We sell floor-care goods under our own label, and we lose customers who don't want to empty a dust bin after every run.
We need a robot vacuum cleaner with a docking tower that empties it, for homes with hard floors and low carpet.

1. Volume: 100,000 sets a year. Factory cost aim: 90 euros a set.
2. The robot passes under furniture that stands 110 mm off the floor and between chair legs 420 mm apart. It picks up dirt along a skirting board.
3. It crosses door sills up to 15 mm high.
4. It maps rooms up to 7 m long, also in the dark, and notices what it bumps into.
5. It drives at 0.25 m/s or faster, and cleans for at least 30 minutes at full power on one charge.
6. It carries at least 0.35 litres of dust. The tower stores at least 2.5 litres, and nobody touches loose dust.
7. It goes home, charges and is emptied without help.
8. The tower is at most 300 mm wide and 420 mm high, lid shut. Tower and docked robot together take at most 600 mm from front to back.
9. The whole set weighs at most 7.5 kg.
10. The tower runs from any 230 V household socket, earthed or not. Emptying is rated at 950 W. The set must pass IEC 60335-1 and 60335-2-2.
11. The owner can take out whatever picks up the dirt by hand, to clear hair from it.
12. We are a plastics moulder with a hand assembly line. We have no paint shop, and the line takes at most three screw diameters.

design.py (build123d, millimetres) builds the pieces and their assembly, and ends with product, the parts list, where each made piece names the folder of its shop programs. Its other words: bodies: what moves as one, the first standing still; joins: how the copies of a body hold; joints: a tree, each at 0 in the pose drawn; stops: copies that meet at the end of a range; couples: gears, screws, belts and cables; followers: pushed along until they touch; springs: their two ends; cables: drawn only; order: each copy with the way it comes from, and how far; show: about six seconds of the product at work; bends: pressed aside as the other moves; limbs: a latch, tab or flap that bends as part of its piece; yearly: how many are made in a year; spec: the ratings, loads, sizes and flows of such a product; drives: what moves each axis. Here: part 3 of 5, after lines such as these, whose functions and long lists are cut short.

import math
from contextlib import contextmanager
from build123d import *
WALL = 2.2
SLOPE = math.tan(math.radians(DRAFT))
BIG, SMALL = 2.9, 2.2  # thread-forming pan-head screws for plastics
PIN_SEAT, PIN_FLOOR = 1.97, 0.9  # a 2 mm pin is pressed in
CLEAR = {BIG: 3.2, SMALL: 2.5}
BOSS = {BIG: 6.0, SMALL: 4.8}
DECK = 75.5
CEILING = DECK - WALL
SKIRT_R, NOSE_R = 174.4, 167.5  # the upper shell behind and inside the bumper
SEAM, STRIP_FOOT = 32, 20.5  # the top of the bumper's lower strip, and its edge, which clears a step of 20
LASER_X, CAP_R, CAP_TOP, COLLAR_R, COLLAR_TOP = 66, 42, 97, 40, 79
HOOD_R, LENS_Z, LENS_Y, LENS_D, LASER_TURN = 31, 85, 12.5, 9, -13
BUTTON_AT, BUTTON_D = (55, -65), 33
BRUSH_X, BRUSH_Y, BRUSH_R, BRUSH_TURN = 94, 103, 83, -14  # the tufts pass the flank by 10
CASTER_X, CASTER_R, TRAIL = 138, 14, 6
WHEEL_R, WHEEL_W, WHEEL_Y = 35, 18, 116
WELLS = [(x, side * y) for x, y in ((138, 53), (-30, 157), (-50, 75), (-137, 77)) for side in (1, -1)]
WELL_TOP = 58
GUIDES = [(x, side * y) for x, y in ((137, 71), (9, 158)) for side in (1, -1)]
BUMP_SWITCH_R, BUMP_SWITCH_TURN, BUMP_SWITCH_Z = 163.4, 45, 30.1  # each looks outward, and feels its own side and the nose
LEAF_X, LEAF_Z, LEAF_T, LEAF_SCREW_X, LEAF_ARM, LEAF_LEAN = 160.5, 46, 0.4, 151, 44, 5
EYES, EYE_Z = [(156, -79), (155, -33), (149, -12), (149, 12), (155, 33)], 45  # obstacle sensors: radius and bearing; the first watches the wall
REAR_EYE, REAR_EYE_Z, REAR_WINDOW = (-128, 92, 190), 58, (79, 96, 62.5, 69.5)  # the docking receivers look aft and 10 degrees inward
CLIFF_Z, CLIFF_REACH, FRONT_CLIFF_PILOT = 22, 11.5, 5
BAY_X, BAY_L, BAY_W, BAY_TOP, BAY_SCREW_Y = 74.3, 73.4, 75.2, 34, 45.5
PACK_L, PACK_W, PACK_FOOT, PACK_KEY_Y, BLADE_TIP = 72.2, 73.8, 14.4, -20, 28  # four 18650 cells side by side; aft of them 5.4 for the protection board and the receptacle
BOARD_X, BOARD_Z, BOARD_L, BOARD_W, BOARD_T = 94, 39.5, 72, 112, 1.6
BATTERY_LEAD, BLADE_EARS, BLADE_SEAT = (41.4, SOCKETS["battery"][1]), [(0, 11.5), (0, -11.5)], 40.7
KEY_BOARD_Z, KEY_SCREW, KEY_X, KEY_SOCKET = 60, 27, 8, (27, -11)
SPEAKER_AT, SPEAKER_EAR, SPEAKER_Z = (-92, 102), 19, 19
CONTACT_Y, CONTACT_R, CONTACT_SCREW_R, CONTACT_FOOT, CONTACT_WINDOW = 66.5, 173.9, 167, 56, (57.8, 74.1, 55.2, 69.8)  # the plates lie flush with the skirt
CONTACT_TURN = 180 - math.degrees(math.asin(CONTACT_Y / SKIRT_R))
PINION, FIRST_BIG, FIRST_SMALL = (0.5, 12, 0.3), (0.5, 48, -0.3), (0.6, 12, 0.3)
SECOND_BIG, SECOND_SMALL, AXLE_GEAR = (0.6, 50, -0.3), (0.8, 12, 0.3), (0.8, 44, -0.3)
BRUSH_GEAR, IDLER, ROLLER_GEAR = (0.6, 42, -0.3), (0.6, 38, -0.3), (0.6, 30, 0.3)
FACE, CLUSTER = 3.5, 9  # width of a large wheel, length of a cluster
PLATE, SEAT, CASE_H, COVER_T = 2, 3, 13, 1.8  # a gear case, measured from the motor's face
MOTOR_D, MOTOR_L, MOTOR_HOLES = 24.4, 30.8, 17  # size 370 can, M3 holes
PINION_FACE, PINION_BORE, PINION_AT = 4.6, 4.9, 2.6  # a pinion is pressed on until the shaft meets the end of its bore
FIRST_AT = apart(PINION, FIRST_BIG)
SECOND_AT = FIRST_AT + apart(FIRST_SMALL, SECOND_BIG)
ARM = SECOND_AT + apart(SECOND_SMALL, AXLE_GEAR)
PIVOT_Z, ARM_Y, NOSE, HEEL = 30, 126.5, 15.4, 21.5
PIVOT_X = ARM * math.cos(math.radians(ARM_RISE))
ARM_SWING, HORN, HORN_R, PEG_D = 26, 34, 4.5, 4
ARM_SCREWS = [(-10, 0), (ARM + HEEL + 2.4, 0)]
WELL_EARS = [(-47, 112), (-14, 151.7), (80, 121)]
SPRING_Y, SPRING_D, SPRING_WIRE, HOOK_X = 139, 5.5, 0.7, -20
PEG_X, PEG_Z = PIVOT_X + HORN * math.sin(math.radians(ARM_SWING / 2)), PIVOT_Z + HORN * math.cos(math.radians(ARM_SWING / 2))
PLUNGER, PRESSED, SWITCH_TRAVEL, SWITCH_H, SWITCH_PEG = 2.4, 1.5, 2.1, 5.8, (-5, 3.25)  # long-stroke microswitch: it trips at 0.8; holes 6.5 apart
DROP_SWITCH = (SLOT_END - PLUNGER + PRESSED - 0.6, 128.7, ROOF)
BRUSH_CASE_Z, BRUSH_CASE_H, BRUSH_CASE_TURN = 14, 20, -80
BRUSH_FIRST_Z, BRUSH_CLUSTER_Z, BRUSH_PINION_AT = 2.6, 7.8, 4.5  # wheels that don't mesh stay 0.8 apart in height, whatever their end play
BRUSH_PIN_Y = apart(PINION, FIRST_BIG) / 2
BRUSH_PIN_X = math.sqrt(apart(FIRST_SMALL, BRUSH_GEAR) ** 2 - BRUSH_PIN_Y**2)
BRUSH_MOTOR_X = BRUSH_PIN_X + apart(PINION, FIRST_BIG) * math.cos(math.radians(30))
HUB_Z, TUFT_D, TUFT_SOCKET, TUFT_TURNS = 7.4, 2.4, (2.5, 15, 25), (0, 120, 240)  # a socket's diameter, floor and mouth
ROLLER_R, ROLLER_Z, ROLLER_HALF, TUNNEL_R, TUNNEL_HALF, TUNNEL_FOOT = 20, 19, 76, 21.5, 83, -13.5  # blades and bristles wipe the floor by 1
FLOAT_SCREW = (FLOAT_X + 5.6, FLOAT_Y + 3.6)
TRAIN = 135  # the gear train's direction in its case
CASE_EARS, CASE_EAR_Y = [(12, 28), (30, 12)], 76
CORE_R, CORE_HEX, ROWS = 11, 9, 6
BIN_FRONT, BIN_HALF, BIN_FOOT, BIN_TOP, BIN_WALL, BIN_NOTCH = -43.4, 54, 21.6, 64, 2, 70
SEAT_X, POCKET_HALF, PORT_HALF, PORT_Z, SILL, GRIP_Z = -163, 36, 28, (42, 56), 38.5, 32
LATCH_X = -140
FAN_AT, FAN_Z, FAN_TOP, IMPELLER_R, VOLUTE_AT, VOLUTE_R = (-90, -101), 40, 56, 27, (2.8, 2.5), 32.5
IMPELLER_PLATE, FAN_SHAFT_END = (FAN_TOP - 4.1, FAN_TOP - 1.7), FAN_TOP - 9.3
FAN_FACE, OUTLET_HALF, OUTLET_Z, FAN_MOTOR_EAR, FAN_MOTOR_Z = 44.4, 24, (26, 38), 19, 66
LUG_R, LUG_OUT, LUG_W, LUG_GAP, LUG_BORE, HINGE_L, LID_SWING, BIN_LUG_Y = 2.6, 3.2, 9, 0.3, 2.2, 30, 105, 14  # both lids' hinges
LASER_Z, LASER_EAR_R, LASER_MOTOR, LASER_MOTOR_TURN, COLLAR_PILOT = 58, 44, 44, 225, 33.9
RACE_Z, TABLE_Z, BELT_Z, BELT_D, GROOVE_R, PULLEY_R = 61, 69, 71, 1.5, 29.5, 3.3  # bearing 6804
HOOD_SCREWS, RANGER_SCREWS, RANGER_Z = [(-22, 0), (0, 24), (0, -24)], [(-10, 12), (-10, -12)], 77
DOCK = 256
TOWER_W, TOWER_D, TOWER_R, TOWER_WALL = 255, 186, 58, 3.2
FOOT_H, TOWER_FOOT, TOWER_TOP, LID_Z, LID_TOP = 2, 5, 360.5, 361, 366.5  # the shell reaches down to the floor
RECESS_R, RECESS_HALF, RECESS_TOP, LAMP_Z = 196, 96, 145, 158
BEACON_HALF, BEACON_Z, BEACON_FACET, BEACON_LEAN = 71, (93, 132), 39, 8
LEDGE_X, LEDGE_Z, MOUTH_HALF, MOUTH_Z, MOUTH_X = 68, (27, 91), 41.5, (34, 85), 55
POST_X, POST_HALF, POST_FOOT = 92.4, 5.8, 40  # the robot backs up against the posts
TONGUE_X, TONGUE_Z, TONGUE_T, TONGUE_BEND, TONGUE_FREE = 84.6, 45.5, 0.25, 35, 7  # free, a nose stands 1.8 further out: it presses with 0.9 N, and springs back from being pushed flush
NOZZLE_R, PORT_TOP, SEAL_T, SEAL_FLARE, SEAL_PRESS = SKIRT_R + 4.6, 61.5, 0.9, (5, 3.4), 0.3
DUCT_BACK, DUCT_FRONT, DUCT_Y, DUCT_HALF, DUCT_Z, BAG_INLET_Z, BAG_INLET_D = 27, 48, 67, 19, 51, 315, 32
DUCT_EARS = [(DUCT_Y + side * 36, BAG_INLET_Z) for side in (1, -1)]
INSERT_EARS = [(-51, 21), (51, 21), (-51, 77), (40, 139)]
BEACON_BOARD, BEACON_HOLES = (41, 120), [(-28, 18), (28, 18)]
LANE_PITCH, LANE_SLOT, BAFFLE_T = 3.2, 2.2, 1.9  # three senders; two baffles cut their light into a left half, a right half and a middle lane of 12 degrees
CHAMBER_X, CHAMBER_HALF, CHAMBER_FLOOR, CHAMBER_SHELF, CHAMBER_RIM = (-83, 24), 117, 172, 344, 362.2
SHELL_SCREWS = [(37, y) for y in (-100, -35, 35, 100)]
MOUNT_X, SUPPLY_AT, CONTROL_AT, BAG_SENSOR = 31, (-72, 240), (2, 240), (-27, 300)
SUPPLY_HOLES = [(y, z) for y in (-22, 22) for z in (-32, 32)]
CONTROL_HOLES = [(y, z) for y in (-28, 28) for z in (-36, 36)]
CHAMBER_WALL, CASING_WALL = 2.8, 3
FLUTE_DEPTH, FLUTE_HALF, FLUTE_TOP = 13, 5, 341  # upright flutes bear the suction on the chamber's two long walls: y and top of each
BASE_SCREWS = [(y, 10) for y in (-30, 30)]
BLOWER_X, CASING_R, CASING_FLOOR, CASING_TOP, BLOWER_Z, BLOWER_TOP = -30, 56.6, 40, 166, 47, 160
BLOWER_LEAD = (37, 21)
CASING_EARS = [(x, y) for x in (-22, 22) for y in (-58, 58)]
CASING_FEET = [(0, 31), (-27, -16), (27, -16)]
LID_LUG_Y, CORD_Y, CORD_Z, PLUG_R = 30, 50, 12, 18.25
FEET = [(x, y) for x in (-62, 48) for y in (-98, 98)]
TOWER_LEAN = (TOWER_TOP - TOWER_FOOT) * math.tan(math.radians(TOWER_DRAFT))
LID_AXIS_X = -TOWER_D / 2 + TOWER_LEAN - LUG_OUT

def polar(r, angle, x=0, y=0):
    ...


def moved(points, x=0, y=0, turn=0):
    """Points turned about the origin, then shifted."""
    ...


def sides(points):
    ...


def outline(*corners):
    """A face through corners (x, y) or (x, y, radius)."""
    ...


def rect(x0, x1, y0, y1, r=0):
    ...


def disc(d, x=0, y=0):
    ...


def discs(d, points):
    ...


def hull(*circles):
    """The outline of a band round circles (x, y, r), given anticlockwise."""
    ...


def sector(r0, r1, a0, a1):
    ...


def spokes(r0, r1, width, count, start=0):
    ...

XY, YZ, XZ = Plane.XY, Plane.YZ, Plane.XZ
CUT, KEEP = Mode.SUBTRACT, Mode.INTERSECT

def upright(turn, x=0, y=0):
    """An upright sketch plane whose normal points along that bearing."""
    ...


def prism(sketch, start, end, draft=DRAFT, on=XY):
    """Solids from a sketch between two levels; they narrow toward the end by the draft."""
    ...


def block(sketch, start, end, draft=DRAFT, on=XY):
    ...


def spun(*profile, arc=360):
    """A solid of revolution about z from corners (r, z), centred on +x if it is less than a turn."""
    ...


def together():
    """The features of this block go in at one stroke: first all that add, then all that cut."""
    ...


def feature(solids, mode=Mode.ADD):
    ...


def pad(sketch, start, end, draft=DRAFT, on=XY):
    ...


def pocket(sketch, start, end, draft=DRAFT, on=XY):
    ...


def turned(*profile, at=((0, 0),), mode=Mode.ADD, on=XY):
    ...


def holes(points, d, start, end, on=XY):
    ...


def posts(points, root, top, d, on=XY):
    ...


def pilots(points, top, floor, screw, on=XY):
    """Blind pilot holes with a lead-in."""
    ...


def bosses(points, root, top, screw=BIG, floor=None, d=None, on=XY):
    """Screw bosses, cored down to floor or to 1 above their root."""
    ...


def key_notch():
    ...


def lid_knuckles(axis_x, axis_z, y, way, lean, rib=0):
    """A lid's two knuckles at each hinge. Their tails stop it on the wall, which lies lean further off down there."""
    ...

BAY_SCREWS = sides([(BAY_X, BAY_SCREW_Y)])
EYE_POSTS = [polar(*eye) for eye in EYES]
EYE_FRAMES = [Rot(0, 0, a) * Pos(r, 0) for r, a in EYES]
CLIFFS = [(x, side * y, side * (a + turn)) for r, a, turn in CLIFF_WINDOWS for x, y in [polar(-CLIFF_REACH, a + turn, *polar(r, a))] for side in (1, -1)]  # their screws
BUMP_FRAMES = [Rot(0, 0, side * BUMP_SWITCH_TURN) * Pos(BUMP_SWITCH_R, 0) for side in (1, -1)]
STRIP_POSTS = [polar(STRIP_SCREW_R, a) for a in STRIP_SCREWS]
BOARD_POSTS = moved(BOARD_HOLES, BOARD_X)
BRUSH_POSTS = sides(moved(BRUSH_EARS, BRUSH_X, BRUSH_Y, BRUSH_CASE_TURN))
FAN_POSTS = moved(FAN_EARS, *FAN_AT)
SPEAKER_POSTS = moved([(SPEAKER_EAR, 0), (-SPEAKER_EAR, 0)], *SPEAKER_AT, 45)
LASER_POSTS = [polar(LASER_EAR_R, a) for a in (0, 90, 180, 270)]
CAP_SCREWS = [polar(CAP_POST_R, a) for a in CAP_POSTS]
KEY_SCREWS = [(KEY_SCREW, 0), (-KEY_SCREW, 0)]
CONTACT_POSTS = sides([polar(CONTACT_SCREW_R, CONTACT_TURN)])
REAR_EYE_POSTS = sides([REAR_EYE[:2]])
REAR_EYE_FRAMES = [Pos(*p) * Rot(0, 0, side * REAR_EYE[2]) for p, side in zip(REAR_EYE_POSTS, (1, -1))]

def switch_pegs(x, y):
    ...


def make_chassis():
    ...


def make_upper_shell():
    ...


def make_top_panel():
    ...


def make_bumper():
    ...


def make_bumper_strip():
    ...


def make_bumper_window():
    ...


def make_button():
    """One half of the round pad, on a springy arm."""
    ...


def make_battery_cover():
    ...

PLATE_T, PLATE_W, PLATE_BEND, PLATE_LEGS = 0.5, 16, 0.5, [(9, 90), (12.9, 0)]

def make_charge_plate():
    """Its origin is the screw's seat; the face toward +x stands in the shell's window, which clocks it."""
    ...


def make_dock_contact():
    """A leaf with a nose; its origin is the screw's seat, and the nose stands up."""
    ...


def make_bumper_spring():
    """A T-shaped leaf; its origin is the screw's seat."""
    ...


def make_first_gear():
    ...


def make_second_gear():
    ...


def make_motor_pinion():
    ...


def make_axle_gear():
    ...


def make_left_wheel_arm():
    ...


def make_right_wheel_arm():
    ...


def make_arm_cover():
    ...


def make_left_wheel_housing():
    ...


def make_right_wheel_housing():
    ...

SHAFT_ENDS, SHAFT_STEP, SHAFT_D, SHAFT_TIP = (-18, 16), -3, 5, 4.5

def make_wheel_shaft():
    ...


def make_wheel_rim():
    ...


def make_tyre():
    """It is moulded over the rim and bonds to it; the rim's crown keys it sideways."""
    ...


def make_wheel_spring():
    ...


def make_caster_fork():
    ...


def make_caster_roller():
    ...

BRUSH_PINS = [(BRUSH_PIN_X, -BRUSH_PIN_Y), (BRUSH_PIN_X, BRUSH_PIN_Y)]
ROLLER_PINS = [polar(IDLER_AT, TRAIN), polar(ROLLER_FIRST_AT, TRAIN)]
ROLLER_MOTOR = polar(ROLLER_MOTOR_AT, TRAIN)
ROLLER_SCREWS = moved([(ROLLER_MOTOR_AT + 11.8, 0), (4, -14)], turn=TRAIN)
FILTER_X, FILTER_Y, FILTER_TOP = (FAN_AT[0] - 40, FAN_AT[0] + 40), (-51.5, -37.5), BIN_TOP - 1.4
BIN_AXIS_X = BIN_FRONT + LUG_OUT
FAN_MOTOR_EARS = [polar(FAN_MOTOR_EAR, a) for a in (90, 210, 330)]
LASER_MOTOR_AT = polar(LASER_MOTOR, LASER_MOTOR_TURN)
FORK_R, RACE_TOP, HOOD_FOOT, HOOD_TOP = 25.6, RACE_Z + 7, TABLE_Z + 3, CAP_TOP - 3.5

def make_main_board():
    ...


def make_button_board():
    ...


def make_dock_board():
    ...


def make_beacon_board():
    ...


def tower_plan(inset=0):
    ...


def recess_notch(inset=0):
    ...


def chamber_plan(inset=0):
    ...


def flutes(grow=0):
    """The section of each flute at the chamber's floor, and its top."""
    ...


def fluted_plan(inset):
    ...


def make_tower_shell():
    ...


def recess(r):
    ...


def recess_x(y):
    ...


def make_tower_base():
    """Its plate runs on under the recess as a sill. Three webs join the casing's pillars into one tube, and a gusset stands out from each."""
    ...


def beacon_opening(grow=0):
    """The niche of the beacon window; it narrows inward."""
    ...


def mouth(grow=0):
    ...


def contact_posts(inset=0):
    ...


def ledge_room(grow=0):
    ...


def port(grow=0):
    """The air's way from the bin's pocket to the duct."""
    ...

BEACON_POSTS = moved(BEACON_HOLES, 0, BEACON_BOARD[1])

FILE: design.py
def make_front_insert():
    back = DUCT_FRONT + 2
    with BuildPart() as insert:
        with together():  # what stands forward of the concave wall
            pad(rect(-CONTACT_Y, CONTACT_Y, *LEDGE_Z), 56, LEDGE_X, on=YZ)
            pad(contact_posts(), 62, POST_X, on=YZ)
            pad(rect(1 - RECESS_HALF, RECESS_HALF - 1, RECESS_TOP - 1.2, RECESS_TOP + 1.4), 56, 95, on=YZ)
            pocket(rect(0, 130, -130, 130) - recess(RECESS_R + 2.4), 0, 150, 0)
            pocket(rect(0, 130, -130, 130) - tower_plan(TOWER_WALL + 1.8), RECESS_TOP - 3, 150, 0)
        add(block((recess(RECESS_R + 2.4) - recess(RECESS_R)) & rect(0, 120, -99, 99), TOWER_FOOT, RECESS_TOP - 0.3, 0) & recess_notch(0.3))
        with together():
            feature([beacon_opening(1.8) & block(recess(RECESS_R + 12) - recess(RECESS_R + 1), 80, 140, 0)])
            pocket(ledge_room(), 55, LEDGE_X - WALL, on=YZ)
            pocket(contact_posts(1.6), 62, POST_X - 1.6, on=YZ)
        with together():
            pad(mouth(2), LEDGE_X - 1, MOUTH_X - WALL, on=YZ)
            pocket(mouth(), LEDGE_X, MOUTH_X, on=YZ)
            pocket(port(2.9), MOUTH_X, MOUTH_X - WALL, 0, YZ)
            feature([beacon_opening()], CUT)
            pocket(rect(-1.5, 1.5, BEACON_Z[0] - 0.3, BEACON_Z[0] + 2), 75, 44, on=YZ)  # room for the window's gate mark
            for y, z in INSERT_EARS:
                root = (LEDGE_X if LEDGE_Z[0] < z < LEDGE_Z[1] else recess_x(y)) - 1.6
                bosses([(y, z)], root, back, floor=root - 0.3, on=YZ)
            bosses(BEACON_POSTS, recess_x(BEACON_POSTS[0][0]) - 1.6, BEACON_BOARD[0] + BOARD_T, SMALL, on=YZ)
            bosses([(y, TONGUE_Z) for y in (CONTACT_Y, -CONTACT_Y)], POST_X - 1, TONGUE_X + TONGUE_T, SMALL, floor=POST_X - 0.8, on=YZ)
            pocket([rect(y - 3, y + 3, TONGUE_Z + 5, LEDGE_Z[1] - 4, 1) for y in (CONTACT_Y, -CONTACT_Y)], POST_X, POST_X - 2, 0, YZ)
        # the baffles reach from the senders to the window
        middle = recess_x(0) - 12
        plan = [rect(side * LANE_SLOT / 2, side * (LANE_SLOT / 2 + BAFFLE_T), BEACON_Z[0] - 1.5, BEACON_Z[1] + 1.5) for side in (1, -1)]
        add([baffle & Pos(-2.1, 0) * beacon_facets(20, 3) for baffle in prism(plan, middle, recess_x(0) - 1.8, on=YZ)] + prism(plan, middle, BEACON_BOARD[0] + BOARD_T + 1.6, on=YZ))
    return insert.part


def beacon_facets(depth, grow=0):
    """Three facets that lean back, and what lies behind them to that depth."""
    centre, edge, height = recess_x(0) + 0.4, recess_x(BEACON_HALF + 3) - 3.4, BEACON_Z[1] - BEACON_Z[0] + 2
    front = [(edge, -BEACON_HALF - 3 - grow), (edge, -BEACON_HALF - 3), (centre, -BEACON_FACET), (centre, BEACON_FACET), (edge, BEACON_HALF + 3), (edge, BEACON_HALF + 3 + grow)][(grow == 0):5 + (grow > 0)]
    lean = Vector(-BEACON_LEAN, 0, height) / height
    section = Pos(Vector(0, 0, BEACON_Z[0] - 1) - lean * grow) * outline(*front, *[(x - depth, y) for x, y in front[::-1]])
    return Solid.extrude(section, lean * (height + 2 * grow))


def make_beacon_window():
    with BuildPart() as window:
        add(beacon_facets(2))
        add(beacon_opening(-0.05), mode=KEEP)
    return window.part


def seal_skin(inset):
    """A sleeve in the nozzle and a lip that flares out of it, both curved to the robot's tail: the outer or the inner face."""
    tip, (wide, high) = SKIRT_R - 0.5 - SEAL_PRESS, SEAL_FLARE
    root, end, low, top = NOZZLE_R - 0.1, NOZZLE_R + 5, SILL + 0.1 + inset, PORT_TOP + 0.1 - inset
    levels = spun((end, low), (root, low), (tip, low - high), (tip, top + high), (root, top), (end, top), arc=60)
    half = POCKET_HALF + 0.1 - inset
    edge = [(math.sqrt(r**2 - y**2), y) for r, y in ((root, half), (tip, half + wide))]
    flank = [(end + 1, half), *edge, (edge[1][0] - 3, half + wide)]
    return Pos(DOCK, 0) * Rot(0, 0, 180) * (levels & block(outline(*flank, *[(x, -y) for x, y in flank[::-1]]), 20, 80, 0))


def make_mouth_seal():
    with BuildPart() as seal:
        add(seal_skin(0))
        add(seal_skin(SEAL_T * 1.2), mode=CUT)
    return seal.part


def duct_outline(grow=0):
    y0, y1, z0, z1 = DUCT_Y - DUCT_HALF - grow, DUCT_Y + DUCT_HALF + grow, DUCT_Z - 16 - grow, DUCT_Z + 16 + grow
    top, end = BAG_INLET_Z + DUCT_HALF + grow, -POCKET_HALF - 2 - grow
    return outline((end, z0, 5 + grow), (y1, z0, 34 + grow), (y1, top, 17 + grow), (y0, top, 17 + grow), (y0, z1, 10 - grow), (end, z1, 5 + grow))


CHAMBER_FRONT = CHAMBER_X[1] - (CHAMBER_SHELF - BAG_INLET_Z) * SLOPE  # at the inlet


def make_duct():
    with BuildPart() as duct, together():
        pad(duct_outline(WALL) + hull(*[(y, z, 4.5) for y, z in DUCT_EARS]), DUCT_BACK, DUCT_BACK + 2, 0, YZ)
        pad(duct_outline(WALL) - duct_outline(), DUCT_BACK + 2, DUCT_FRONT, on=YZ)
        pad(discs(7, DUCT_EARS), DUCT_BACK, CHAMBER_FRONT + 0.04, on=YZ)
        holes(DUCT_EARS, CLEAR[BIG], DUCT_BACK + 2, DUCT_BACK - 3.9, YZ)
        holes([(DUCT_Y, BAG_INLET_Z)], BAG_INLET_D + 3.3, DUCT_BACK, DUCT_BACK + 2, YZ)
    return duct.part


def make_duct_cover():
    roots = [(-POCKET_HALF, DUCT_Z - 13), (51, DUCT_Z - 8), (-POCKET_HALF, DUCT_Z + 13), (DUCT_Y - DUCT_HALF + 4, INSERT_EARS[3][1])]
    with BuildPart() as cover, together():
        pad(duct_outline(WALL) + [hull((*ear, 4.5), (*root, 4.5)) for ear, root in zip(INSERT_EARS, roots)] + port(5.5), DUCT_FRONT, DUCT_FRONT + 2, 0, YZ)
        pad(duct_outline(0.1) - duct_outline(-1.2), DUCT_FRONT, DUCT_FRONT - 1.5, 0, YZ)  # locates it for welding
        feature([block(port(2.6), DUCT_FRONT + 2, 90, on=YZ) - block(recess(NOZZLE_R), 20, 80, 0)])  # the nozzle
        pocket(port(0.1), 86, DUCT_FRONT, on=YZ)
        holes(INSERT_EARS, CLEAR[BIG], DUCT_FRONT, DUCT_FRONT + 2, YZ)
    return cover.part


def make_duct_gasket():
    with BuildPart() as gasket:
        pad(disc(BAG_INLET_D + 16) - disc(BAG_INLET_D + 3), 0, 5, 0)
    return gasket.part


def chamber_room():
    return block(chamber_plan(CHAMBER_WALL), CHAMBER_RIM, CHAMBER_FLOOR + CHAMBER_WALL) - [block(section, CHAMBER_FLOOR, top) for section, top in flutes(CHAMBER_WALL)]


CHAMBER_SCREWS = moved(CASING_EARS, BLOWER_X)
SUPPLY_POSTS, CONTROL_POSTS = moved(SUPPLY_HOLES, *SUPPLY_AT), moved(CONTROL_HOLES, *CONTROL_AT)


def make_bag_chamber():
    floor = CHAMBER_FLOOR + CHAMBER_WALL
    with BuildPart() as chamber:
        with together():
            pad(chamber_plan(), CHAMBER_SHELF, CHAMBER_FLOOR)
            pad(chamber_plan(), CHAMBER_SHELF, CHAMBER_RIM)
            pad(rect(-106, 106, CHAMBER_SHELF - 2.4, CHAMBER_SHELF), CHAMBER_X[1] - 2, SHELL_SCREWS[0][0] + 5, on=YZ)
            pad([rect(y - 1.1, y + 1.1, CHAMBER_FLOOR + 12, top) for y, top in ((-38.5, CHAMBER_SHELF - 2), (40.5, 304))], CHAMBER_X[1] - 2.6, 42, on=YZ)  # ribs bear the suction
            bosses(SHELL_SCREWS, CHAMBER_SHELF - 1, TOWER_TOP - TOWER_WALL)
            bosses(SUPPLY_POSTS + CONTROL_POSTS, CHAMBER_X[1] - 2.6, MOUNT_X, floor=CHAMBER_X[1] - 1.6, on=YZ)
            feature([chamber_room()] + [block(section, CHAMBER_FLOOR, top) for section, top in flutes()], CUT)
        with together():  # ribs carry the foam filter above the outlet's grid
            pad([rect(-66, 7, y - 0.7, y + 0.7) for y in (-90, -68, -46, -26, 26, 46, 68, 90)], floor - 0.5, CHAMBER_FLOOR + 8)
            pocket([rect(x - 2.5, x + 2.5, -30, 30) & disc(42, BLOWER_X) for x in range(BLOWER_X - 14, BLOWER_X + 15, 7)], CHAMBER_FLOOR, floor, 0)
            holes(CHAMBER_SCREWS, CLEAR[BIG], CHAMBER_FLOOR, floor)
            for points, d in (([(DUCT_Y, BAG_INLET_Z)], BAG_INLET_D + 3.4), (DUCT_EARS, CLEAR[BIG]), ([BAG_SENSOR], 6.05)):
                holes(points, d, CHAMBER_X[1], CHAMBER_X[1] - 4.4, YZ)
    return chamber.part


COLLAR_HALF, COLLAR_H, COLLAR_T, HOLDER_X = 28, 64, 2, CHAMBER_FRONT - CHAMBER_WALL - 2.3
BAG_GASKET_D, BAG_GASKET_T, BAG_GASKET_SQUEEZED = (BAG_INLET_D + 1, BAG_INLET_D + 12), 2, 1.35
LIP_X = HOLDER_X - BAG_GASKET_SQUEEZED - COLLAR_T  # the gasket presses the bag's collar against the holder's lips


def holder_lips(inner, outer, half):
    return [rect(DUCT_Y + side * inner, DUCT_Y + side * outer, z - half, z + half) for side in (1, -1) for z in (BAG_INLET_Z - 19, BAG_INLET_Z + 19)]


def holder_windows():
    return prism(holder_lips(COLLAR_HALF - 3.2, COLLAR_HALF + 0.5, 6.2), HOLDER_X + 1.8, LIP_X, 1, YZ)


def make_bag_holder():
    """The rails for the bag's collar, with the spigot to the duct."""
    half, low = COLLAR_HALF + 0.3, BAG_INLET_Z - COLLAR_H / 2
    plate = rect(DUCT_Y - half - 2, DUCT_Y + half + 2, low - 2, low + COLLAR_H - 4, 1)
    with BuildPart() as holder, together():
        pad(plate + hull(*[(y, z, 4) for y, z in DUCT_EARS]), HOLDER_X, HOLDER_X + 1.8, on=YZ)
        feature(holder_windows(), CUT)
        pad(plate - rect(DUCT_Y - half, DUCT_Y + half, low, 400), HOLDER_X, LIP_X, on=YZ)
        pad(holder_lips(COLLAR_HALF - 3, half + 1.9, 6), LIP_X, LIP_X - 1.4, on=YZ)
        seat = BAG_GASKET_D[1] / 2 + 0.2  # a bevelled ring guards the gasket's edge as the collar slides down
        turned((seat, HOLDER_X + 0.5), (seat, HOLDER_X - 1.1), (seat + 0.6, HOLDER_X - 1.1), (seat + 2, HOLDER_X), (seat + 2, HOLDER_X + 0.5), at=[(DUCT_Y, BAG_INLET_Z)], on=YZ)
        pad(disc(BAG_INLET_D + 3.1, DUCT_Y, BAG_INLET_Z), HOLDER_X + 1.8, DUCT_BACK + 2, on=YZ)
        holes([(DUCT_Y, BAG_INLET_Z)], BAG_INLET_D, HOLDER_X, DUCT_BACK + 2, YZ)
        posts(DUCT_EARS, HOLDER_X, HOLDER_X - 8, BOSS[BIG], YZ)
        pad(discs(BOSS[BIG], DUCT_EARS), HOLDER_X + 1.8, HOLDER_X + 2.08, 0, YZ)
        pilots(DUCT_EARS, HOLDER_X + 2.08, HOLDER_X - 6.8, BIG, YZ)
    return holder.part


def make_bag_gasket():
    with BuildPart() as gasket:
        pad(disc(BAG_GASKET_D[1]) - disc(BAG_GASKET_D[0]), 0, BAG_GASKET_T, 0)
    return gasket.part


def make_chamber_filter():
    with BuildPart() as foam:
        pad(fluted_plan(CHAMBER_WALL + 1.8), 0, 6, 0)
    return foam.part


def make_tower_lid():
    under = LID_TOP - WALL
    with BuildPart() as lid:
        pad(tower_plan(TOWER_LEAN), LID_Z, LID_TOP)
        fillet(lid.faces().sort_by(Axis.Z)[-1].edges(), 2)
        pocket(tower_plan(TOWER_LEAN + 2), LID_Z, under)
        with together():  # ribs bear the suction, and the lip holds the chamber's rim out against it
            ribs = [rect(-90, 30, y - 0.7, y + 0.7) & chamber_plan(CHAMBER_WALL + 1) for y in range(-75, 76, 30)]
            pad((chamber_plan(CHAMBER_WALL + 0.4) - chamber_plan(CHAMBER_WALL + 1.9)) + ribs, under, under - 9)
            lid_knuckles(LID_AXIS_X, LID_Z, LID_LUG_Y, 1, -0.06)
    return lid.part


def make_lid_gasket():
    with BuildPart() as gasket:
        pad(chamber_plan(-3) - chamber_plan(CHAMBER_WALL + 0.3), 0, 3, 0)
    return gasket.part


def casing_flange():
    return disc(2 * CASING_R) + [hull((x, y, 4.5), (x * 0.8, y * 0.8, 9)) for x, y in CASING_EARS]


def make_blower_casing():
    flange, floor = CASING_TOP - CASING_WALL, CASING_FLOOR + CASING_WALL
    with BuildPart() as casing:
        with together():
            pad(casing_flange(), flange, CASING_TOP, 0)
            pad(disc(2 * CASING_R), flange, CASING_FLOOR)
            posts(CASING_EARS, flange, flange - 7, BOSS[BIG])
            pilots(CASING_EARS, CASING_TOP, flange - 6, BIG)
            pocket(disc(2 * (CASING_R - CASING_WALL)), CASING_TOP, floor)
        with together():
            pad(disc(44) - disc(40), floor - 0.5, floor + 11)
            pad(spokes(21, CASING_R - CASING_WALL - 0.2, 1.6, 6), floor - 0.5, BLOWER_Z + 3.2)
            pocket([sector(37, 49, a + 8, a + 52) for a in range(0, 360, 60)], CASING_FLOOR, floor, 0)
            holes(CASING_FEET, CLEAR[BIG], CASING_FLOOR, floor)
    return casing.part


def make_casing_cap():
    with BuildPart() as cap, together():
        pad(casing_flange(), CASING_TOP, CASING_TOP + 2.4, 0)
        pad([disc(98) - disc(94.6)] + discs(7, CASING_EARS), CASING_TOP + 2.4, CHAMBER_FLOOR)
        holes([(0, 0)], 53, CASING_TOP, CASING_TOP + 2.4)
        holes(CASING_EARS, CLEAR[BIG], CASING_TOP, CHAMBER_FLOOR)
    return cap.part


def make_blower_mount():
    floor = CASING_FLOOR + CASING_WALL
    with BuildPart() as mount:
        turned((6, floor), (20.2, floor, 1), (20.2, BLOWER_Z + 10, 1), (13.8, BLOWER_Z + 10), (13.8, BLOWER_Z + 0.4), (6, BLOWER_Z + 0.4))
    return mount.part


def make_blower_seal():
    with BuildPart() as seal:
        turned((49, BLOWER_TOP - 12), (53.6, BLOWER_TOP - 12, 1), (53.8, CASING_TOP + 0.6, 1), (26, CASING_TOP + 0.6), (26, CHAMBER_FLOOR + 0.8, 1), (22, CHAMBER_FLOOR + 0.8, 1),
               (22, BLOWER_TOP - 0.6), (49, BLOWER_TOP - 0.6))
    return seal.part


def make_exhaust_filter():
    with BuildPart() as foam:
        pad(disc(2 * (CASING_R - CASING_WALL) - 1.8) - disc(42.6) - disc(10, *BLOWER_LEAD), 0, 10, 0)
    return foam.part


# ======================================================================= bought parts
def make_screw(d, length):
    """Pan head, thread-forming."""
    with BuildPart() as screw:
        turned((0, -length), (0.1 * d, -length), (d / 2, 0.8 * d - length), (d / 2, 0), (0.95 * d, 0), (0.95 * d, 0.48 * d), (0.62 * d, 0.83 * d), (0, 0.83 * d))
    return screw.part


def make_motor_screw():
    with BuildPart() as screw:
        turned((0, -4), (1.15, -4), (1.5, -3.64), (1.5, 0), (2.8, 0), (2.8, 1.1), (1.6, 2.4), (0, 2.4))
    return screw.part


def make_pin(d, length):
    with BuildPart() as pin:
        turned((0, 0), (0.4 * d, 0), (d / 2, d / 10), (d / 2, length - d / 10), (0.4 * d, length), (0, length))
    return pin.part


def make_ring(inside, outside, height):
    with BuildPart() as ring:
        pad(disc(outside) - disc(inside), 0, height, 0)
    return ring.part


def make_clip():
    with BuildPart() as clip:
        pad(disc(7) - disc(3.2) - outline((0, -1.35), (1.6, -1.35), (4, -2), (4, 2), (1.6, 1.35), (0, 1.35)), 0, 0.6, 0)
    return clip.part


def make_motor(d, length, encoder=False):
    """A can motor with its face on z = 0 and two M3 holes; an encoder's board and cap sit on its tail."""
    with BuildPart() as motor, together():
        turned((0, -length), (d / 2, -length, 0.6), (d / 2, 0, 0.8), (3.1, 0), (3.1, 1.5), (0, 1.5))
        if encoder:
            turned((0, -length), (11, -length), (11, -length - 1.6), (7, -length - 1.6), (7, -length - 5.5), (0, -length - 5.5))
        turned((0, 1 - length), (1.03, 1 - length), (1.03, 2 - length), (d / 2 - 3, 2 - length), (d / 2 - 3, -4), (1.03, -4), (1.03, 1.5), (0, 1.5), mode=CUT)
        holes([(0, MOTOR_HOLES / 2), (0, -MOTOR_HOLES / 2)], 3, 0, -3)
    return motor.part


def make_armature(d, length, shaft):
    with BuildPart() as armature:
        turned((0, 1.2 - length), (1, 1.2 - length), (1, 2.15 - length), (d / 2 - 3.4, 2.15 - length), (d / 2 - 3.4, -4.15), (1, -4.15), (1, shaft), (0, shaft))
    return armature.part


def make_fan_motor():
    """Brushless, under its bracket and driver board."""
    with BuildPart() as motor, together():
        turned((0, FAN_MOTOR_Z + 4), (5, FAN_MOTOR_Z + 4), (5, FAN_MOTOR_Z), (14, FAN_MOTOR_Z), (14, FAN_TOP + 2.3), (5, FAN_TOP + 2.3), (5, FAN_TOP), (0, FAN_TOP))
        pad(hull(*[(x, y, 3.5) for x, y in FAN_MOTOR_EARS]) + rect(-12, 12, -20, 0, 2), FAN_MOTOR_Z, FAN_MOTOR_Z + 1.6, 0)
        holes(FAN_MOTOR_EARS, CLEAR[SMALL], FAN_MOTOR_Z, FAN_MOTOR_Z + 1.6)
        turned((0, FAN_TOP), (1.53, FAN_TOP), (1.53, FAN_TOP + 3.5), (12.5, FAN_TOP + 3.5), (12.5, FAN_MOTOR_Z - 1), (1.53, FAN_MOTOR_Z - 1), (1.53, FAN_MOTOR_Z + 3), (0, FAN_MOTOR_Z + 3), mode=CUT)
    return motor.part


def make_fan_rotor():
    with BuildPart() as rotor:
        turned((0, FAN_SHAFT_END), (1.5, FAN_SHAFT_END), (1.5, FAN_TOP + 3.65), (12, FAN_TOP + 3.65), (12, FAN_MOTOR_Z - 1.15), (1.5, FAN_MOTOR_Z - 1.15), (1.5, FAN_MOTOR_Z + 2.8), (0, FAN_MOTOR_Z + 2.8))
    return rotor.part


def make_blower():
    """A through-flow vacuum motor, its eye on top."""
    z, top = BLOWER_Z, BLOWER_TOP
    with BuildPart() as blower:
        turned((0, z), (14, z, 1), (14, z + 13), (36, z + 13, 3), (36, top - 30), (50, top - 30, 2), (50, top, 2), (17, top), (17, top - 1.2), (48.8, top - 1.2), (48.8, top - 28), (4.04, top - 28),
               (4.04, top - 36), (34.5, top - 36), (34.5, z + 15), (4.04, z + 15), (4.04, z + 4), (0, z + 4))
        with together():
            pocket([sector(21, 33, a + 10, a + 80) for a in range(0, 360, 90)], top - 37, top - 27, 0)
            for turn in range(0, 360, 90):
                pocket(rect(-14, 14, z + 18, z + 38, 3), 25, 40, 0, upright(turn))
    return blower.part


def make_blower_rotor():
    z, top = BLOWER_Z, BLOWER_TOP
    with BuildPart() as rotor, together():
        turned((0, z + 4.2), (4, z + 4.2), (4, z + 15.2), (12, z + 15.2), (12, z + 32), (19, z + 32), (19, top - 42), (6, top - 42), (6, top - 36.2), (4, top - 36.2), (4, top - 13), (43, top - 13), (43, top - 12), (0, top - 12))
        pad([outline(polar(16, a), polar(43, a + 38), polar(43, a + 40), polar(16, a + 6)) for a in range(0, 360, 40)], top - 12, top - 2.5, 0)
    return rotor.part


def make_switch():
    with BuildPart() as switch, together():
        pad(rect(-6.5, 0, -6.4, 6.4), 0, SWITCH_H, 0)
        pocket(discs(2, switch_pegs(0, 0)), 0, SWITCH_H, 0)
        pocket(rect(-1.6, 1.6, 1.3, 4.5), -2 - SWITCH_TRAVEL, -1.2, 0, YZ)
        pocket(rect(-1.05, 1.05, 1.85, 3.95), -1.2, 0, 0, YZ)
    return switch.part


def make_plunger():
    with BuildPart() as plunger:
        pad(rect(-1.5, 1.5, 1.4, 4.4), -2, -1.2, 0, YZ)
        pad(rect(-1, 1, 1.9, 3.9), -1.2, PLUNGER, 0, YZ)
    return plunger.part

def make_eye(lenses):
    """An infrared sensor with its lenses side by side; its origin is the screw's seat."""
    with BuildPart() as eye, together():
        pad(rect(-5.2, 5, -3, 3, 1) - key_notch(), 0, 2, 0)
        pad(rect(4, 10, -6.5, 6.5, 1), 0, 13, 0)
        pad(discs(4, [(y, 6.5) for y in lenses]), 10, 11, 0, YZ)
        holes([(0, 0)], CLEAR[SMALL], 0, 2)
    return eye.part


def make_cliff_sensor():
    with BuildPart() as sensor, together():
        pad(rect(-3, 5, -3, 3, 1), 0, 2, 0)
        pad(rect(CLIFF_REACH - 8, CLIFF_REACH + 8, -4.5, 4.5, 1), -3, 7, 0)
        pad(discs(5, [(CLIFF_REACH - 4, 0), (CLIFF_REACH + 4, 0)]), -3, -4, 0)
        holes([(0, 0)], CLEAR[SMALL], 0, 2)
    return sensor.part


def make_speaker():
    ears = [(SPEAKER_EAR, 0), (-SPEAKER_EAR, 0)]
    with BuildPart() as speaker, together():
        turned((0, -3.5), (12, -5), (14, -5), (14, 1.5), (7, 1.5), (7, 4), (0, 4))
        pad(hull(*[(x, y, 3.2) for x, y in ears]), 0, 1.5, 0)
        holes(ears, CLEAR[SMALL], 0, 1.5)
    return speaker.part


def make_battery():
    aft = BAY_X - PACK_L / 2
    with BuildPart() as battery:
        pad(rect(-PACK_W / 2, PACK_W / 2, PACK_FOOT, BAY_TOP - 0.2, 8), aft, aft + PACK_L, 0, YZ)
        pocket(Pos(*BATTERY_LEAD) * rect(-2.25, 2.25, -5.55, 5.55), BAY_TOP, BLADE_TIP, 0)  # the receptacle
        pocket(rect(aft, aft + 3.2, PACK_KEY_Y - 1.3, PACK_KEY_Y + 1.3), BAY_TOP, PACK_FOOT, 0)
    return battery.part


def make_battery_socket():
    """The pack plugs into it as it goes up into the bay."""
    with BuildPart() as plug, together():
        pad(rect(-3, 3, -7.8, 7.8, 1), BAY_TOP + 0.5, BLADE_SEAT + 1.5, 0)
        pad(rect(-2.2, 2.2, -5.5, 5.5), BAY_TOP + 0.5, BLADE_TIP + 0.2, 0)
        pad(hull(*[(x, y, 3.2) for x, y in BLADE_EARS]), BLADE_SEAT, BLADE_SEAT + 1.5, 0)
        pocket(rect(-1.4, 1.4, -4.5, 4.5), BLADE_TIP, BLADE_SEAT + 2, 0)
        holes(BLADE_EARS, CLEAR[SMALL], BLADE_SEAT, BLADE_SEAT + 1.5)
    return plug.part


def make_bin_filter():
    """A pleated cartridge in a frame."""
    (x0, x1), (y0, y1), (z0, z1) = FILTER_X, FILTER_Y, (BIN_FOOT + BIN_WALL, FILTER_TOP)
    pleats = [(x0 + 3 + k * (x1 - x0 - 6) / 24, y0 + 1.5 + k % 2 * (y1 - y0 - 4)) for k in range(25)]
    with BuildPart() as cartridge:
        pad(rect(x0 + 0.1, x1 - 0.1, z0, z1) - rect(x0 + 3.5, x1 - 3.5, z0 + 2.5, z1 - 2.5), -y1 + 0.1, -y0 - 0.1, 0, XZ)
        pad(outline(*pleats, *[(x, y + 1.6) for x, y in pleats[::-1]]), z0 + 1, z1 - 1, 0)
    return cartridge.part


def make_ranger():
    """The laser and the line sensor, each behind its lens; the data sender looks down the axis."""
    with BuildPart() as ranger, together():
        pad(rect(-15, 13, -17, 17, 2), RANGER_Z, RANGER_Z + 2, 0)
        pad(rect(-5, 13, -17, 17, 2), RANGER_Z + 2, HOOD_TOP - 3, 0)
        pad(discs(LENS_D - 0.4, [(LENS_Y, LENS_Z), (-LENS_Y, LENS_Z)]), 13, 23.5, 0, YZ)
        turned((0, RANGER_Z), (1.5, RANGER_Z), (1.5, RANGER_Z - 5, 1.4), (0, RANGER_Z - 5))
        holes(RANGER_SCREWS, CLEAR[SMALL], RANGER_Z, RANGER_Z + 2)
    return ranger.part


def make_data_receiver():
    with BuildPart() as receiver:
        turned((0, LASER_Z - 1), (3, LASER_Z - 1), (3, LASER_Z), (2.17, LASER_Z), (2.17, RACE_TOP - 1, 1.5), (0, RACE_TOP - 1))
    return receiver.part


def make_optical_fork():
    with BuildPart() as fork:
        pad(rect(FORK_R - 4.5, FORK_R + 4.5, LASER_Z + PLATE, TABLE_Z - 2.2) - rect(FORK_R - 1.5, FORK_R + 1.5, TABLE_Z - 5.2, TABLE_Z), -2.25, 2.25, 0, XZ)
    return fork.part


def make_belt():
    path = hull((0, 0, GROOVE_R + BELT_D / 2), (*LASER_MOTOR_AT, PULLEY_R + BELT_D / 2)).outer_wire()
    with BuildPart() as belt:
        add(Solid.sweep(Plane(path @ 0, z_dir=path % 0).location * disc(BELT_D), path))
    return belt.part


def make_bag():
    foot, top, front = CHAMBER_FLOOR + 14, CHAMBER_SHELF + 8, CHAMBER_X[1] - FLUTE_DEPTH - CHAMBER_WALL - 0.8
    plan = lambda inset: fluted_plan(CHAMBER_WALL + 2 + inset) & rect(-99, front - inset, -130, 130)
    with BuildPart() as bag:
        with together():
            pad(plan(0), foot, top, 0)
            pad(disc(BAG_INLET_D + 14, DUCT_Y, BAG_INLET_Z), front - 0.5, LIP_X + 0.1, 0, YZ)
            pad(rect(DUCT_Y - COLLAR_HALF, DUCT_Y + COLLAR_HALF, BAG_INLET_Z - COLLAR_H / 2, BAG_INLET_Z + COLLAR_H / 2, 3), LIP_X, LIP_X + COLLAR_T, 0, YZ)
            pocket(plan(0.6), foot + 0.6, top - 0.6, 0)
            pocket(disc(BAG_INLET_D + 12, DUCT_Y, BAG_INLET_Z), front - 2, LIP_X, 0, YZ)
            pocket(disc(BAG_INLET_D, DUCT_Y, BAG_INLET_Z), front - 2, HOLDER_X, 0, YZ)
        # a rubber flap hangs behind the collar: the air opens it inward, and it shuts the bag when that is pulled out
        pad(rect(DUCT_Y - 6, DUCT_Y + 6, BAG_INLET_Z + 16.5, BAG_INLET_Z + 20), LIP_X + 0.1, LIP_X - 0.9, 0, YZ)
        pad(disc(BAG_INLET_D + 4, DUCT_Y, BAG_INLET_Z), LIP_X - 0.1, LIP_X - 0.9, 0, YZ)
    return bag.part


def make_supply():
    with BuildPart() as supply, together():
        pad(rect(-26, 26, -36, 36, 2), 0, BOARD_T, 0)
        pad(rect(-24, 24, -27, 27, 2), BOARD_T, 23, 0)
        holes(SUPPLY_HOLES, 3.2, 0, BOARD_T)
    return supply.part


def make_bag_sensor():
    with BuildPart() as sensor:
        turned((0, -4), (3, -4, 0.5), (3, 0), (4.5, 0), (4.5, 5), (0, 5))
    return sensor.part


def make_lamp():
    with BuildPart() as lamp:
        turned((0, 0), (1.9, 0), (1.9, 1), (1.5, 1), (1.5, 5.16, 1.4), (0, 5.16))
        pad(rect(-1.5, 1.5, -0.25, 0.25), 0, -4, 0)
    return lamp.part


def make_strain_relief():
    """Its neck is square underneath, so that the shell's notch keeps the cord from twisting."""
    with BuildPart() as relief:
        turned((2.9, -8.7), (6.4, -8.7), (6.4, -5.7), (5.05, -5.7), (5.05, 0.1), (6.4, 0.1), (6.4, 2.5), (4.6, 3.5), (3.9, 18), (2.9, 18))
        pad(rect(-5.05, 5.05, 0, CORD_Z - TOWER_FOOT - 0.1) - disc(8), -3.2, 0.1, 0)
    return relief.part


def make_plug():
    """CEE 7/17, lying on the floor; its pins point along +x."""
    with BuildPart() as plug, together():
        pad(disc(2 * PLUG_R, 0, PLUG_R), 0, -4, 0, YZ)
        pad(rect(-16, 16, PLUG_R - 8.5, PLUG_R + 8.5, 7), -4, -30, 3, YZ)
        pad(disc(9, 0, PLUG_R), -29, -48, 3, YZ)
        pad(discs(4.8, [(-9.5, PLUG_R), (9.5, PLUG_R)]), 0, 19, 0, YZ)
    return plug.part


def make_foot():
    with BuildPart() as foot:
        turned((0, 0), (6, 0), (5.05, -FOOT_H), (0, -FOOT_H))
    return foot.part


# ======================================================================= places
# Gaskets are drawn at their free size, half of the squeeze in each of the two faces that press them.
SIDES = (1, -1)
OVER = Rot(180, 0, 0)
TOWER = Pos(-DOCK, 0, 0)
LASER = Pos(LASER_X, 0, 0)
HEAD = LASER * Rot(0, 0, LASER_TURN)
FAN = Pos(*FAN_AT, 0)
ROLLER = Pos(0, 0, ROLLER_Z)
BLOWER = TOWER * Pos(BLOWER_X, 0, 0)
BUTTONS = Pos(*BUTTON_AT, 0)
CASTER = Pos(CASTER_X, 0, 0)
FORWARD = TOWER * YZ.location  # a frame at the tower's middle, facing forward: x is the robot's y, y is up
ARMS = [Plane((PIVOT_X, side * ARM_Y, PIVOT_Z), x_dir=(-PIVOT_X, 0, WHEEL_R - PIVOT_Z), z_dir=(0, side, 0)).location for side in SIDES]
WHEELS = [arm * Pos(ARM, 0, WHEEL_Y - ARM_Y) for arm in ARMS]
BRUSH_CASES = [Pos(BRUSH_X, side * BRUSH_Y, BRUSH_CASE_Z) * Rot(0, 0, side * BRUSH_CASE_TURN) for side in SIDES]
HUBS = [Pos(BRUSH_X, side * BRUSH_Y, HUB_Z) * Rot(0, 0, BRUSH_TURN) for side in SIDES]
GEAR_CASE = Plane((0, TUNNEL_HALF, ROLLER_Z), x_dir=(-1, 0, 0), z_dir=(0, 1, 0)).location
ROLLER_END = [GEAR_CASE * Pos(0, 0, ROLLER_HALF - TUNNEL_HALF), ROLLER * XZ.location * Pos(0, 0, ROLLER_HALF)]
ROLLER_ROWS = [ROLLER * XZ.location * Rot(0, 0, 360 * k / ROWS) for k in range(ROWS)]
SWITCHES = [frame * Pos(0, 0, BUMP_SWITCH_Z) for frame in BUMP_FRAMES] + [Pos(*p, DROP_SWITCH[2]) for p in sides([DROP_SWITCH[:2]])]
EYE_PLACES = [frame * Pos(0, 0, EYE_Z) for frame in EYE_FRAMES]
RECEIVERS = [frame * Pos(0, 0, REAR_EYE_Z) for frame in REAR_EYE_FRAMES]
CONTACTS = [TOWER * Plane((TONGUE_X, side * CONTACT_Y, TONGUE_Z), x_dir=(0, 0, 1), z_dir=(1, 0, 0)).location for side in SIDES]
FLAP, INLET_FLAP = (Plane((x + way * BIN_TOP * SLOPE, 0, 0), x_dir=(0, -1, 0), z_dir=(-1, 0, -way * SLOPE)).location for x, way in ((SEAT_X, 1), (BIN_FRONT - BIN_WALL, -1)))
PLUG = Pos(-430, 130, 0) * Rot(0, 0, 100)


def meshed(turn, gear, mate, bearing):
    """How far the mate is turned when it meshes with a gear that is turned so, and lies on that bearing from it."""
    return bearing + 180 - (180 - (bearing - turn) * gear[1]) / mate[1]


def train(first, stages):
    """The turn of each following gear along stages (gear, mate, bearing)."""
    turns = [first]
    for stage in stages:
        turns.append(meshed(turns[-1], *stage))
    return turns[1:]


def spot(point, z, turn=0):
    return Pos(*point, z) * Rot(0, 0, turn)


def screwed(points, z, frame=Pos(), under=False):
    """Screws whose heads bear at z, from above or from under."""
    return [frame * Pos(*p, z) * (OVER if under else Pos()) for p in points]


WHEEL_STAGES = [(AXLE_GEAR, SECOND_SMALL, 180), (SECOND_BIG, FIRST_SMALL, 180), (FIRST_BIG, PINION, 180)]
BRUSH_STAGES = [(BRUSH_GEAR, FIRST_SMALL, -math.degrees(math.atan2(BRUSH_PIN_Y, BRUSH_PIN_X))), (FIRST_BIG, PINION, 90), (FIRST_BIG, PINION, -30)]
ROLLER_STAGES = [(ROLLER_GEAR, IDLER, TRAIN), (IDLER, FIRST_SMALL, TRAIN), (FIRST_BIG, PINION, TRAIN)]
WHEEL_TURNS, ROLLER_TURNS = train(0, WHEEL_STAGES), train(0, ROLLER_STAGES)
BRUSH_TURNS = [train(BRUSH_TURN - side * BRUSH_CASE_TURN, BRUSH_STAGES) for side in SIDES]
# each train from its output to its motor: left wheel, right wheel, left brush, right brush, roller
SECONDS = [arm * spot((SECOND_AT, 0), SEAT + CLUSTER, WHEEL_TURNS[0]) * OVER for arm in ARMS]
FIRSTS = [arm * spot((FIRST_AT, 0), SEAT, WHEEL_TURNS[1]) for arm in ARMS]
FIRSTS += [case * spot(BRUSH_PINS[0], BRUSH_FIRST_Z + CLUSTER, turns[0]) * OVER for case, turns in zip(BRUSH_CASES, BRUSH_TURNS)] + [GEAR_CASE * spot(ROLLER_PINS[1], SEAT, ROLLER_TURNS[1])]
CLUSTERS = [case * spot(BRUSH_PINS[1], BRUSH_CLUSTER_Z + CLUSTER, turns[1]) * OVER for case, turns in zip(BRUSH_CASES, BRUSH_TURNS)]
IDLER_PLACE = GEAR_CASE * spot(ROLLER_PINS[0], SEAT + CLUSTER, ROLLER_TURNS[0]) * OVER
BRUSH_MOTORS = [case * spot((BRUSH_MOTOR_X, 0), BRUSH_CASE_H + PLATE) * OVER for case in BRUSH_CASES]
MOTORS = ARMS + BRUSH_MOTORS + [GEAR_CASE * spot(ROLLER_MOTOR, 0, TRAIN), LASER * spot(LASER_MOTOR_AT, LASER_Z, LASER_MOTOR_TURN)]
PINIONS = [arm * spot((0, 0), PINION_AT, WHEEL_TURNS[2]) for arm in ARMS] + [m * spot((0, 0), BRUSH_PINION_AT, -turns[2]) for m, turns in zip(BRUSH_MOTORS, BRUSH_TURNS)]
PINIONS += [GEAR_CASE * spot(ROLLER_MOTOR, PINION_AT, ROLLER_TURNS[2])]
GEAR_PINS = [arm * Pos(x, 0, PIN_FLOOR) for arm in ARMS for x in (FIRST_AT, SECOND_AT)] + [GEAR_CASE * Pos(*p, PIN_FLOOR) for p in ROLLER_PINS]
HINGE_PINS = [Pos(x, 0, z) * Rot(-90 * side, 0, 0) * Pos(0, 0, y) for x, y, z in ((BIN_AXIS_X, BIN_LUG_Y, BIN_TOP), (LID_AXIS_X - DOCK, LID_LUG_Y, LID_Z)) for side in SIDES]

# Thread-forming screws: size, and the places of each set. All are hidden, or on the underside or the tower's back
SCREWS = {
    (SMALL, 6.5): {
        "cliff": screwed([c[:2] for c in CLIFFS], CLIFF_Z + 2), "speaker": screwed(SPEAKER_POSTS, SPEAKER_Z + 1.5), "ranger": screwed(RANGER_SCREWS, RANGER_Z + 2, HEAD),
        "charge plate": screwed(CONTACT_POSTS, CONTACT_FOOT - PLATE_T, under=True), "latch": screwed([(LATCH_X, 0)], BIN_TOP + 3.5), "fan motor": screwed(FAN_MOTOR_EARS, FAN_MOTOR_Z + 1.6, FAN),
        "dock contact": [c * OVER for c in CONTACTS], "battery socket": screwed(moved(BLADE_EARS, *BATTERY_LEAD), BLADE_SEAT + 1.5)},
    (SMALL, 8): {
        "left arm": screwed(ARM_SCREWS, CASE_H + COVER_T, ARMS[0]), "right arm": screwed(ARM_SCREWS, CASE_H + COVER_T, ARMS[1]), "gear cover": screwed(ROLLER_SCREWS, CASE_H + COVER_T, GEAR_CASE),
        "gear case": [ROLLER * Pos(x, CASE_EAR_Y, z + 2) for x, z in CASE_EARS], "strip": screwed(STRIP_POSTS, SEAM + 2),
        "eye": screwed(EYE_POSTS, EYE_Z + 2), "rear eye": screwed(REAR_EYE_POSTS, REAR_EYE_Z, under=True), "hood": screwed(HOOD_SCREWS, TABLE_Z, HEAD, True),
        "left hub": screwed([(0, 0)], -1.4, HUBS[0], True), "right hub": screwed([(0, 0)], -1.4, HUBS[1], True), "beacon": screwed(BEACON_POSTS, BEACON_BOARD[0], FORWARD, True)},
    (SMALL, 13): {"cap": screwed(CAP_SCREWS, CEILING, LASER, True), "button": screwed(KEY_SCREWS, KEY_BOARD_Z, BUTTONS, True)},
    (BIG, 8): {"guide": screwed(GUIDES, SEAM + 3.1), "float": screwed(sides([FLOAT_SCREW]), ROLLER_Z + 3), "leaf": screwed([(LEAF_SCREW_X, 0)], LEAF_Z + LEAF_T),
               "supply": screwed(SUPPLY_POSTS, MOUNT_X + BOARD_T, FORWARD), "dock board": screwed(CONTROL_POSTS, MOUNT_X + BOARD_T, FORWARD)},
    (BIG, 9.5): {
        "housing": screwed(sides(WELL_EARS), PIVOT_Z + 2), "board": screwed(BOARD_POSTS, BOARD_Z + BOARD_T), "laser": screwed(LASER_POSTS, LASER_Z, LASER, True),
        "shell": screwed(WELLS, WELL_TOP - WALL, under=True), "battery": screwed(BAY_SCREWS, 13.4, under=True), "casing": screwed(CASING_FEET, CASING_FLOOR + CASING_WALL, BLOWER),
        "insert": screwed(INSERT_EARS, DUCT_FRONT, FORWARD, True), "tower": screwed(SHELL_SCREWS, TOWER_TOP, TOWER)},
    (BIG, 13): {"brush case": screwed(BRUSH_POSTS, BRUSH_CASE_Z + BRUSH_CASE_H + PLATE), "base": screwed(BASE_SCREWS, 0.04 - TOWER_D / 2, FORWARD, True)},
    (BIG, 16): {"chamber": screwed(CHAMBER_SCREWS, CHAMBER_FLOOR + CHAMBER_WALL, TOWER), "duct": screwed(DUCT_EARS, DUCT_BACK + 2, FORWARD)},
    (BIG, 25): {"fan": screwed(FAN_POSTS, FAN_TOP + 2)},
}


def copies(piece, places):
    return [place * piece for place in places]


def screw_copies(size):
    return copies(make_screw(*size), [place for places in SCREWS[size].values() for place in places])


if __name__ == "__main__":
    assembly = Compound(children=[
        TOWER * make_tower_base(),  # Tower base-1
        *copies(make_foot(), screwed(FEET, FOOT_H, TOWER)),  # Foot
        TOWER * make_tower_shell(),  # Tower shell-1
        TOWER * make_tower_lid(),  # Tower lid-1
        TOWER * Pos(0, 0, LID_TOP - WALL - 3) * make_lid_gasket(),  # Lid gasket-1
        TOWER * make_front_insert(),  # Front insert-1
        TOWER * make_beacon_window(),  # Beacon window-1
        FORWARD * Pos(0, BEACON_BOARD[1], BEACON_BOARD[0]) * make_beacon_board(),  # Beacon board-1
        FORWARD * Pos(0, LAMP_Z, TOWER_D / 2 - TOWER_WALL - 2.5) * make_lamp(),  # Indicator-1
        *copies(make_dock_contact(), CONTACTS),  # Dock contact
        TOWER * make_mouth_seal(),  # Mouth seal-1
        TOWER * make_duct(),  # Duct-1
        TOWER * make_duct_cover(),  # Duct cover-1
        FORWARD * Pos(DUCT_Y, BAG_INLET_Z, (CHAMBER_FRONT + DUCT_BACK - 5) / 2) * make_duct_gasket(),  # Duct gasket-1
        TOWER * make_bag_chamber(),  # Bag chamber-1
        TOWER * make_bag_holder(),  # Bag holder-1
        FORWARD * Pos(DUCT_Y, BAG_INLET_Z, HOLDER_X - (BAG_GASKET_T + BAG_GASKET_SQUEEZED) / 2) * make_bag_gasket(),  # Bag gasket-1
        TOWER * make_bag(),  # Dust bag-1
        FORWARD * Pos(*BAG_SENSOR, CHAMBER_X[1] - 0.4) * make_bag_sensor(),  # Bag sensor-1
        TOWER * Pos(0, 0, CHAMBER_FLOOR + 8) * make_chamber_filter(),  # Chamber filter-1
        BLOWER * make_blower_casing(),  # Blower casing-1
        BLOWER * make_casing_cap(),  # Casing cap-1
        BLOWER * make_blower_mount(),  # Blower mount-1
        BLOWER * make_blower_seal(),  # Blower seal-1
        BLOWER * Pos(0, 0, BLOWER_Z + 3.2) * make_exhaust_filter(),  # Exhaust filter-1
        BLOWER * make_blower(),  # Blower motor-1
        BLOWER * make_blower_rotor(),  # Blower rotor-1
        FORWARD * Pos(*SUPPLY_AT, MOUNT_X) * make_supply(),  # Power supply-1
        FORWARD * Pos(*CONTROL_AT, MOUNT_X) * make_dock_board(),  # Dock board-1
        FORWARD * Pos(CORD_Y, CORD_Z, -TOWER_D / 2) * OVER * make_strain_relief(),  # Strain relief-1
        PLUG * make_plug(),  # Mains plug-1
        Pos() * make_chassis(),  # Chassis-1
        Pos() * make_upper_shell(),  # Upper shell-1
        Pos(0, 0, DECK) * make_top_panel(),  # Top panel-1
        Pos() * make_bumper(),  # Bumper-1
        Pos() * make_bumper_strip(),  # Bumper strip-1
        Pos() * make_bumper_window(),  # Bumper window-1
        Pos(LEAF_SCREW_X, 0, LEAF_Z) * make_bumper_spring(),  # Bumper spring-1
        *copies(make_ring(3.2, 12, 0.8), screwed(GUIDES, SEAM + 2.3) + screwed(sides([FLOAT_SCREW]), ROLLER_Z + 2.2)),  # Wide washer
        *copies(make_switch(), SWITCHES),  # Microswitch
        *copies(make_plunger(), SWITCHES),  # Switch plunger
        *copies(make_eye((-3, 3)), EYE_PLACES),  # Infrared sensor
        *copies(make_eye((0,)), RECEIVERS),  # Docking receiver
        *copies(make_cliff_sensor(), [spot((x, y), CLIFF_Z, turn) for x, y, turn in CLIFFS]),  # Cliff sensor
        spot(SPEAKER_AT, SPEAKER_Z, 45) * make_speaker(),  # Speaker-1
        Pos() * make_battery(),  # Battery-1
        Pos(*BATTERY_LEAD) * make_battery_socket(),  # Battery socket-1
        Pos() * make_battery_cover(),  # Battery cover-1
        Pos(BOARD_X, 0, BOARD_Z) * make_main_board(),  # Main board-1
        BUTTONS * Pos(0, 0, KEY_BOARD_Z) * make_button_board(),  # Button board-1
        *copies(make_button(), [BUTTONS, BUTTONS * Rot(0, 0, 180)]),  # Button
        *copies(make_charge_plate(), [spot(p, CONTACT_FOOT - PLATE_T, side * CONTACT_TURN) for p, side in zip(CONTACT_POSTS, SIDES)]),  # Charge plate
        Pos() * make_left_wheel_housing(),  # Left wheel housing-1
        Pos() * make_right_wheel_housing(),  # Right wheel housing-1
        ARMS[0] * make_left_wheel_arm(),  # Left wheel arm-1
        ARMS[1] * make_right_wheel_arm(),  # Right wheel arm-1
        *copies(make_arm_cover(), ARMS),  # Arm cover
        *copies(make_motor(MOTOR_D, MOTOR_L, True), ARMS),  # Wheel motor
        *copies(make_armature(MOTOR_D, MOTOR_L, PINION_AT + PINION_BORE), ARMS),  # Wheel armature
        *copies(make_motor_pinion(), PINIONS),  # Motor pinion
        *copies(make_first_gear(), FIRSTS),  # First gear
        *copies(make_second_gear(), SECONDS),  # Second gear
        *copies(make_axle_gear(), [arm * Pos(ARM, 0, SEAT) for arm in ARMS]),  # Axle gear
        *copies(make_pin(2, 14), GEAR_PINS),  # Gear pin
        *copies(make_ring(SHAFT_D + 0.05, 8, 4), [arm * Pos(ARM, 0, z) for arm in ARMS for z in (SEAT - 4.15, SEAT + CLUSTER + 0.15)]),  # Axle bush
        *copies(make_wheel_shaft(), [arm * Pos(ARM, 0, 0) for arm in ARMS]),  # Wheel shaft
        *copies(make_wheel_rim(), WHEELS),  # Wheel rim
        *copies(make_tyre(), WHEELS),  # Tyre
        *copies(make_wheel_spring(), [Pos(HOOK_X + PEG_D / 2, side * SPRING_Y, PEG_Z) * Rot(0, 90, 0) for side in SIDES]),  # Wheel spring
        CASTER * make_caster_fork(),  # Caster fork-1
        CASTER * Pos(-TRAIL, 0, CASTER_R) * XZ.location * make_caster_roller(),  # Caster roller-1
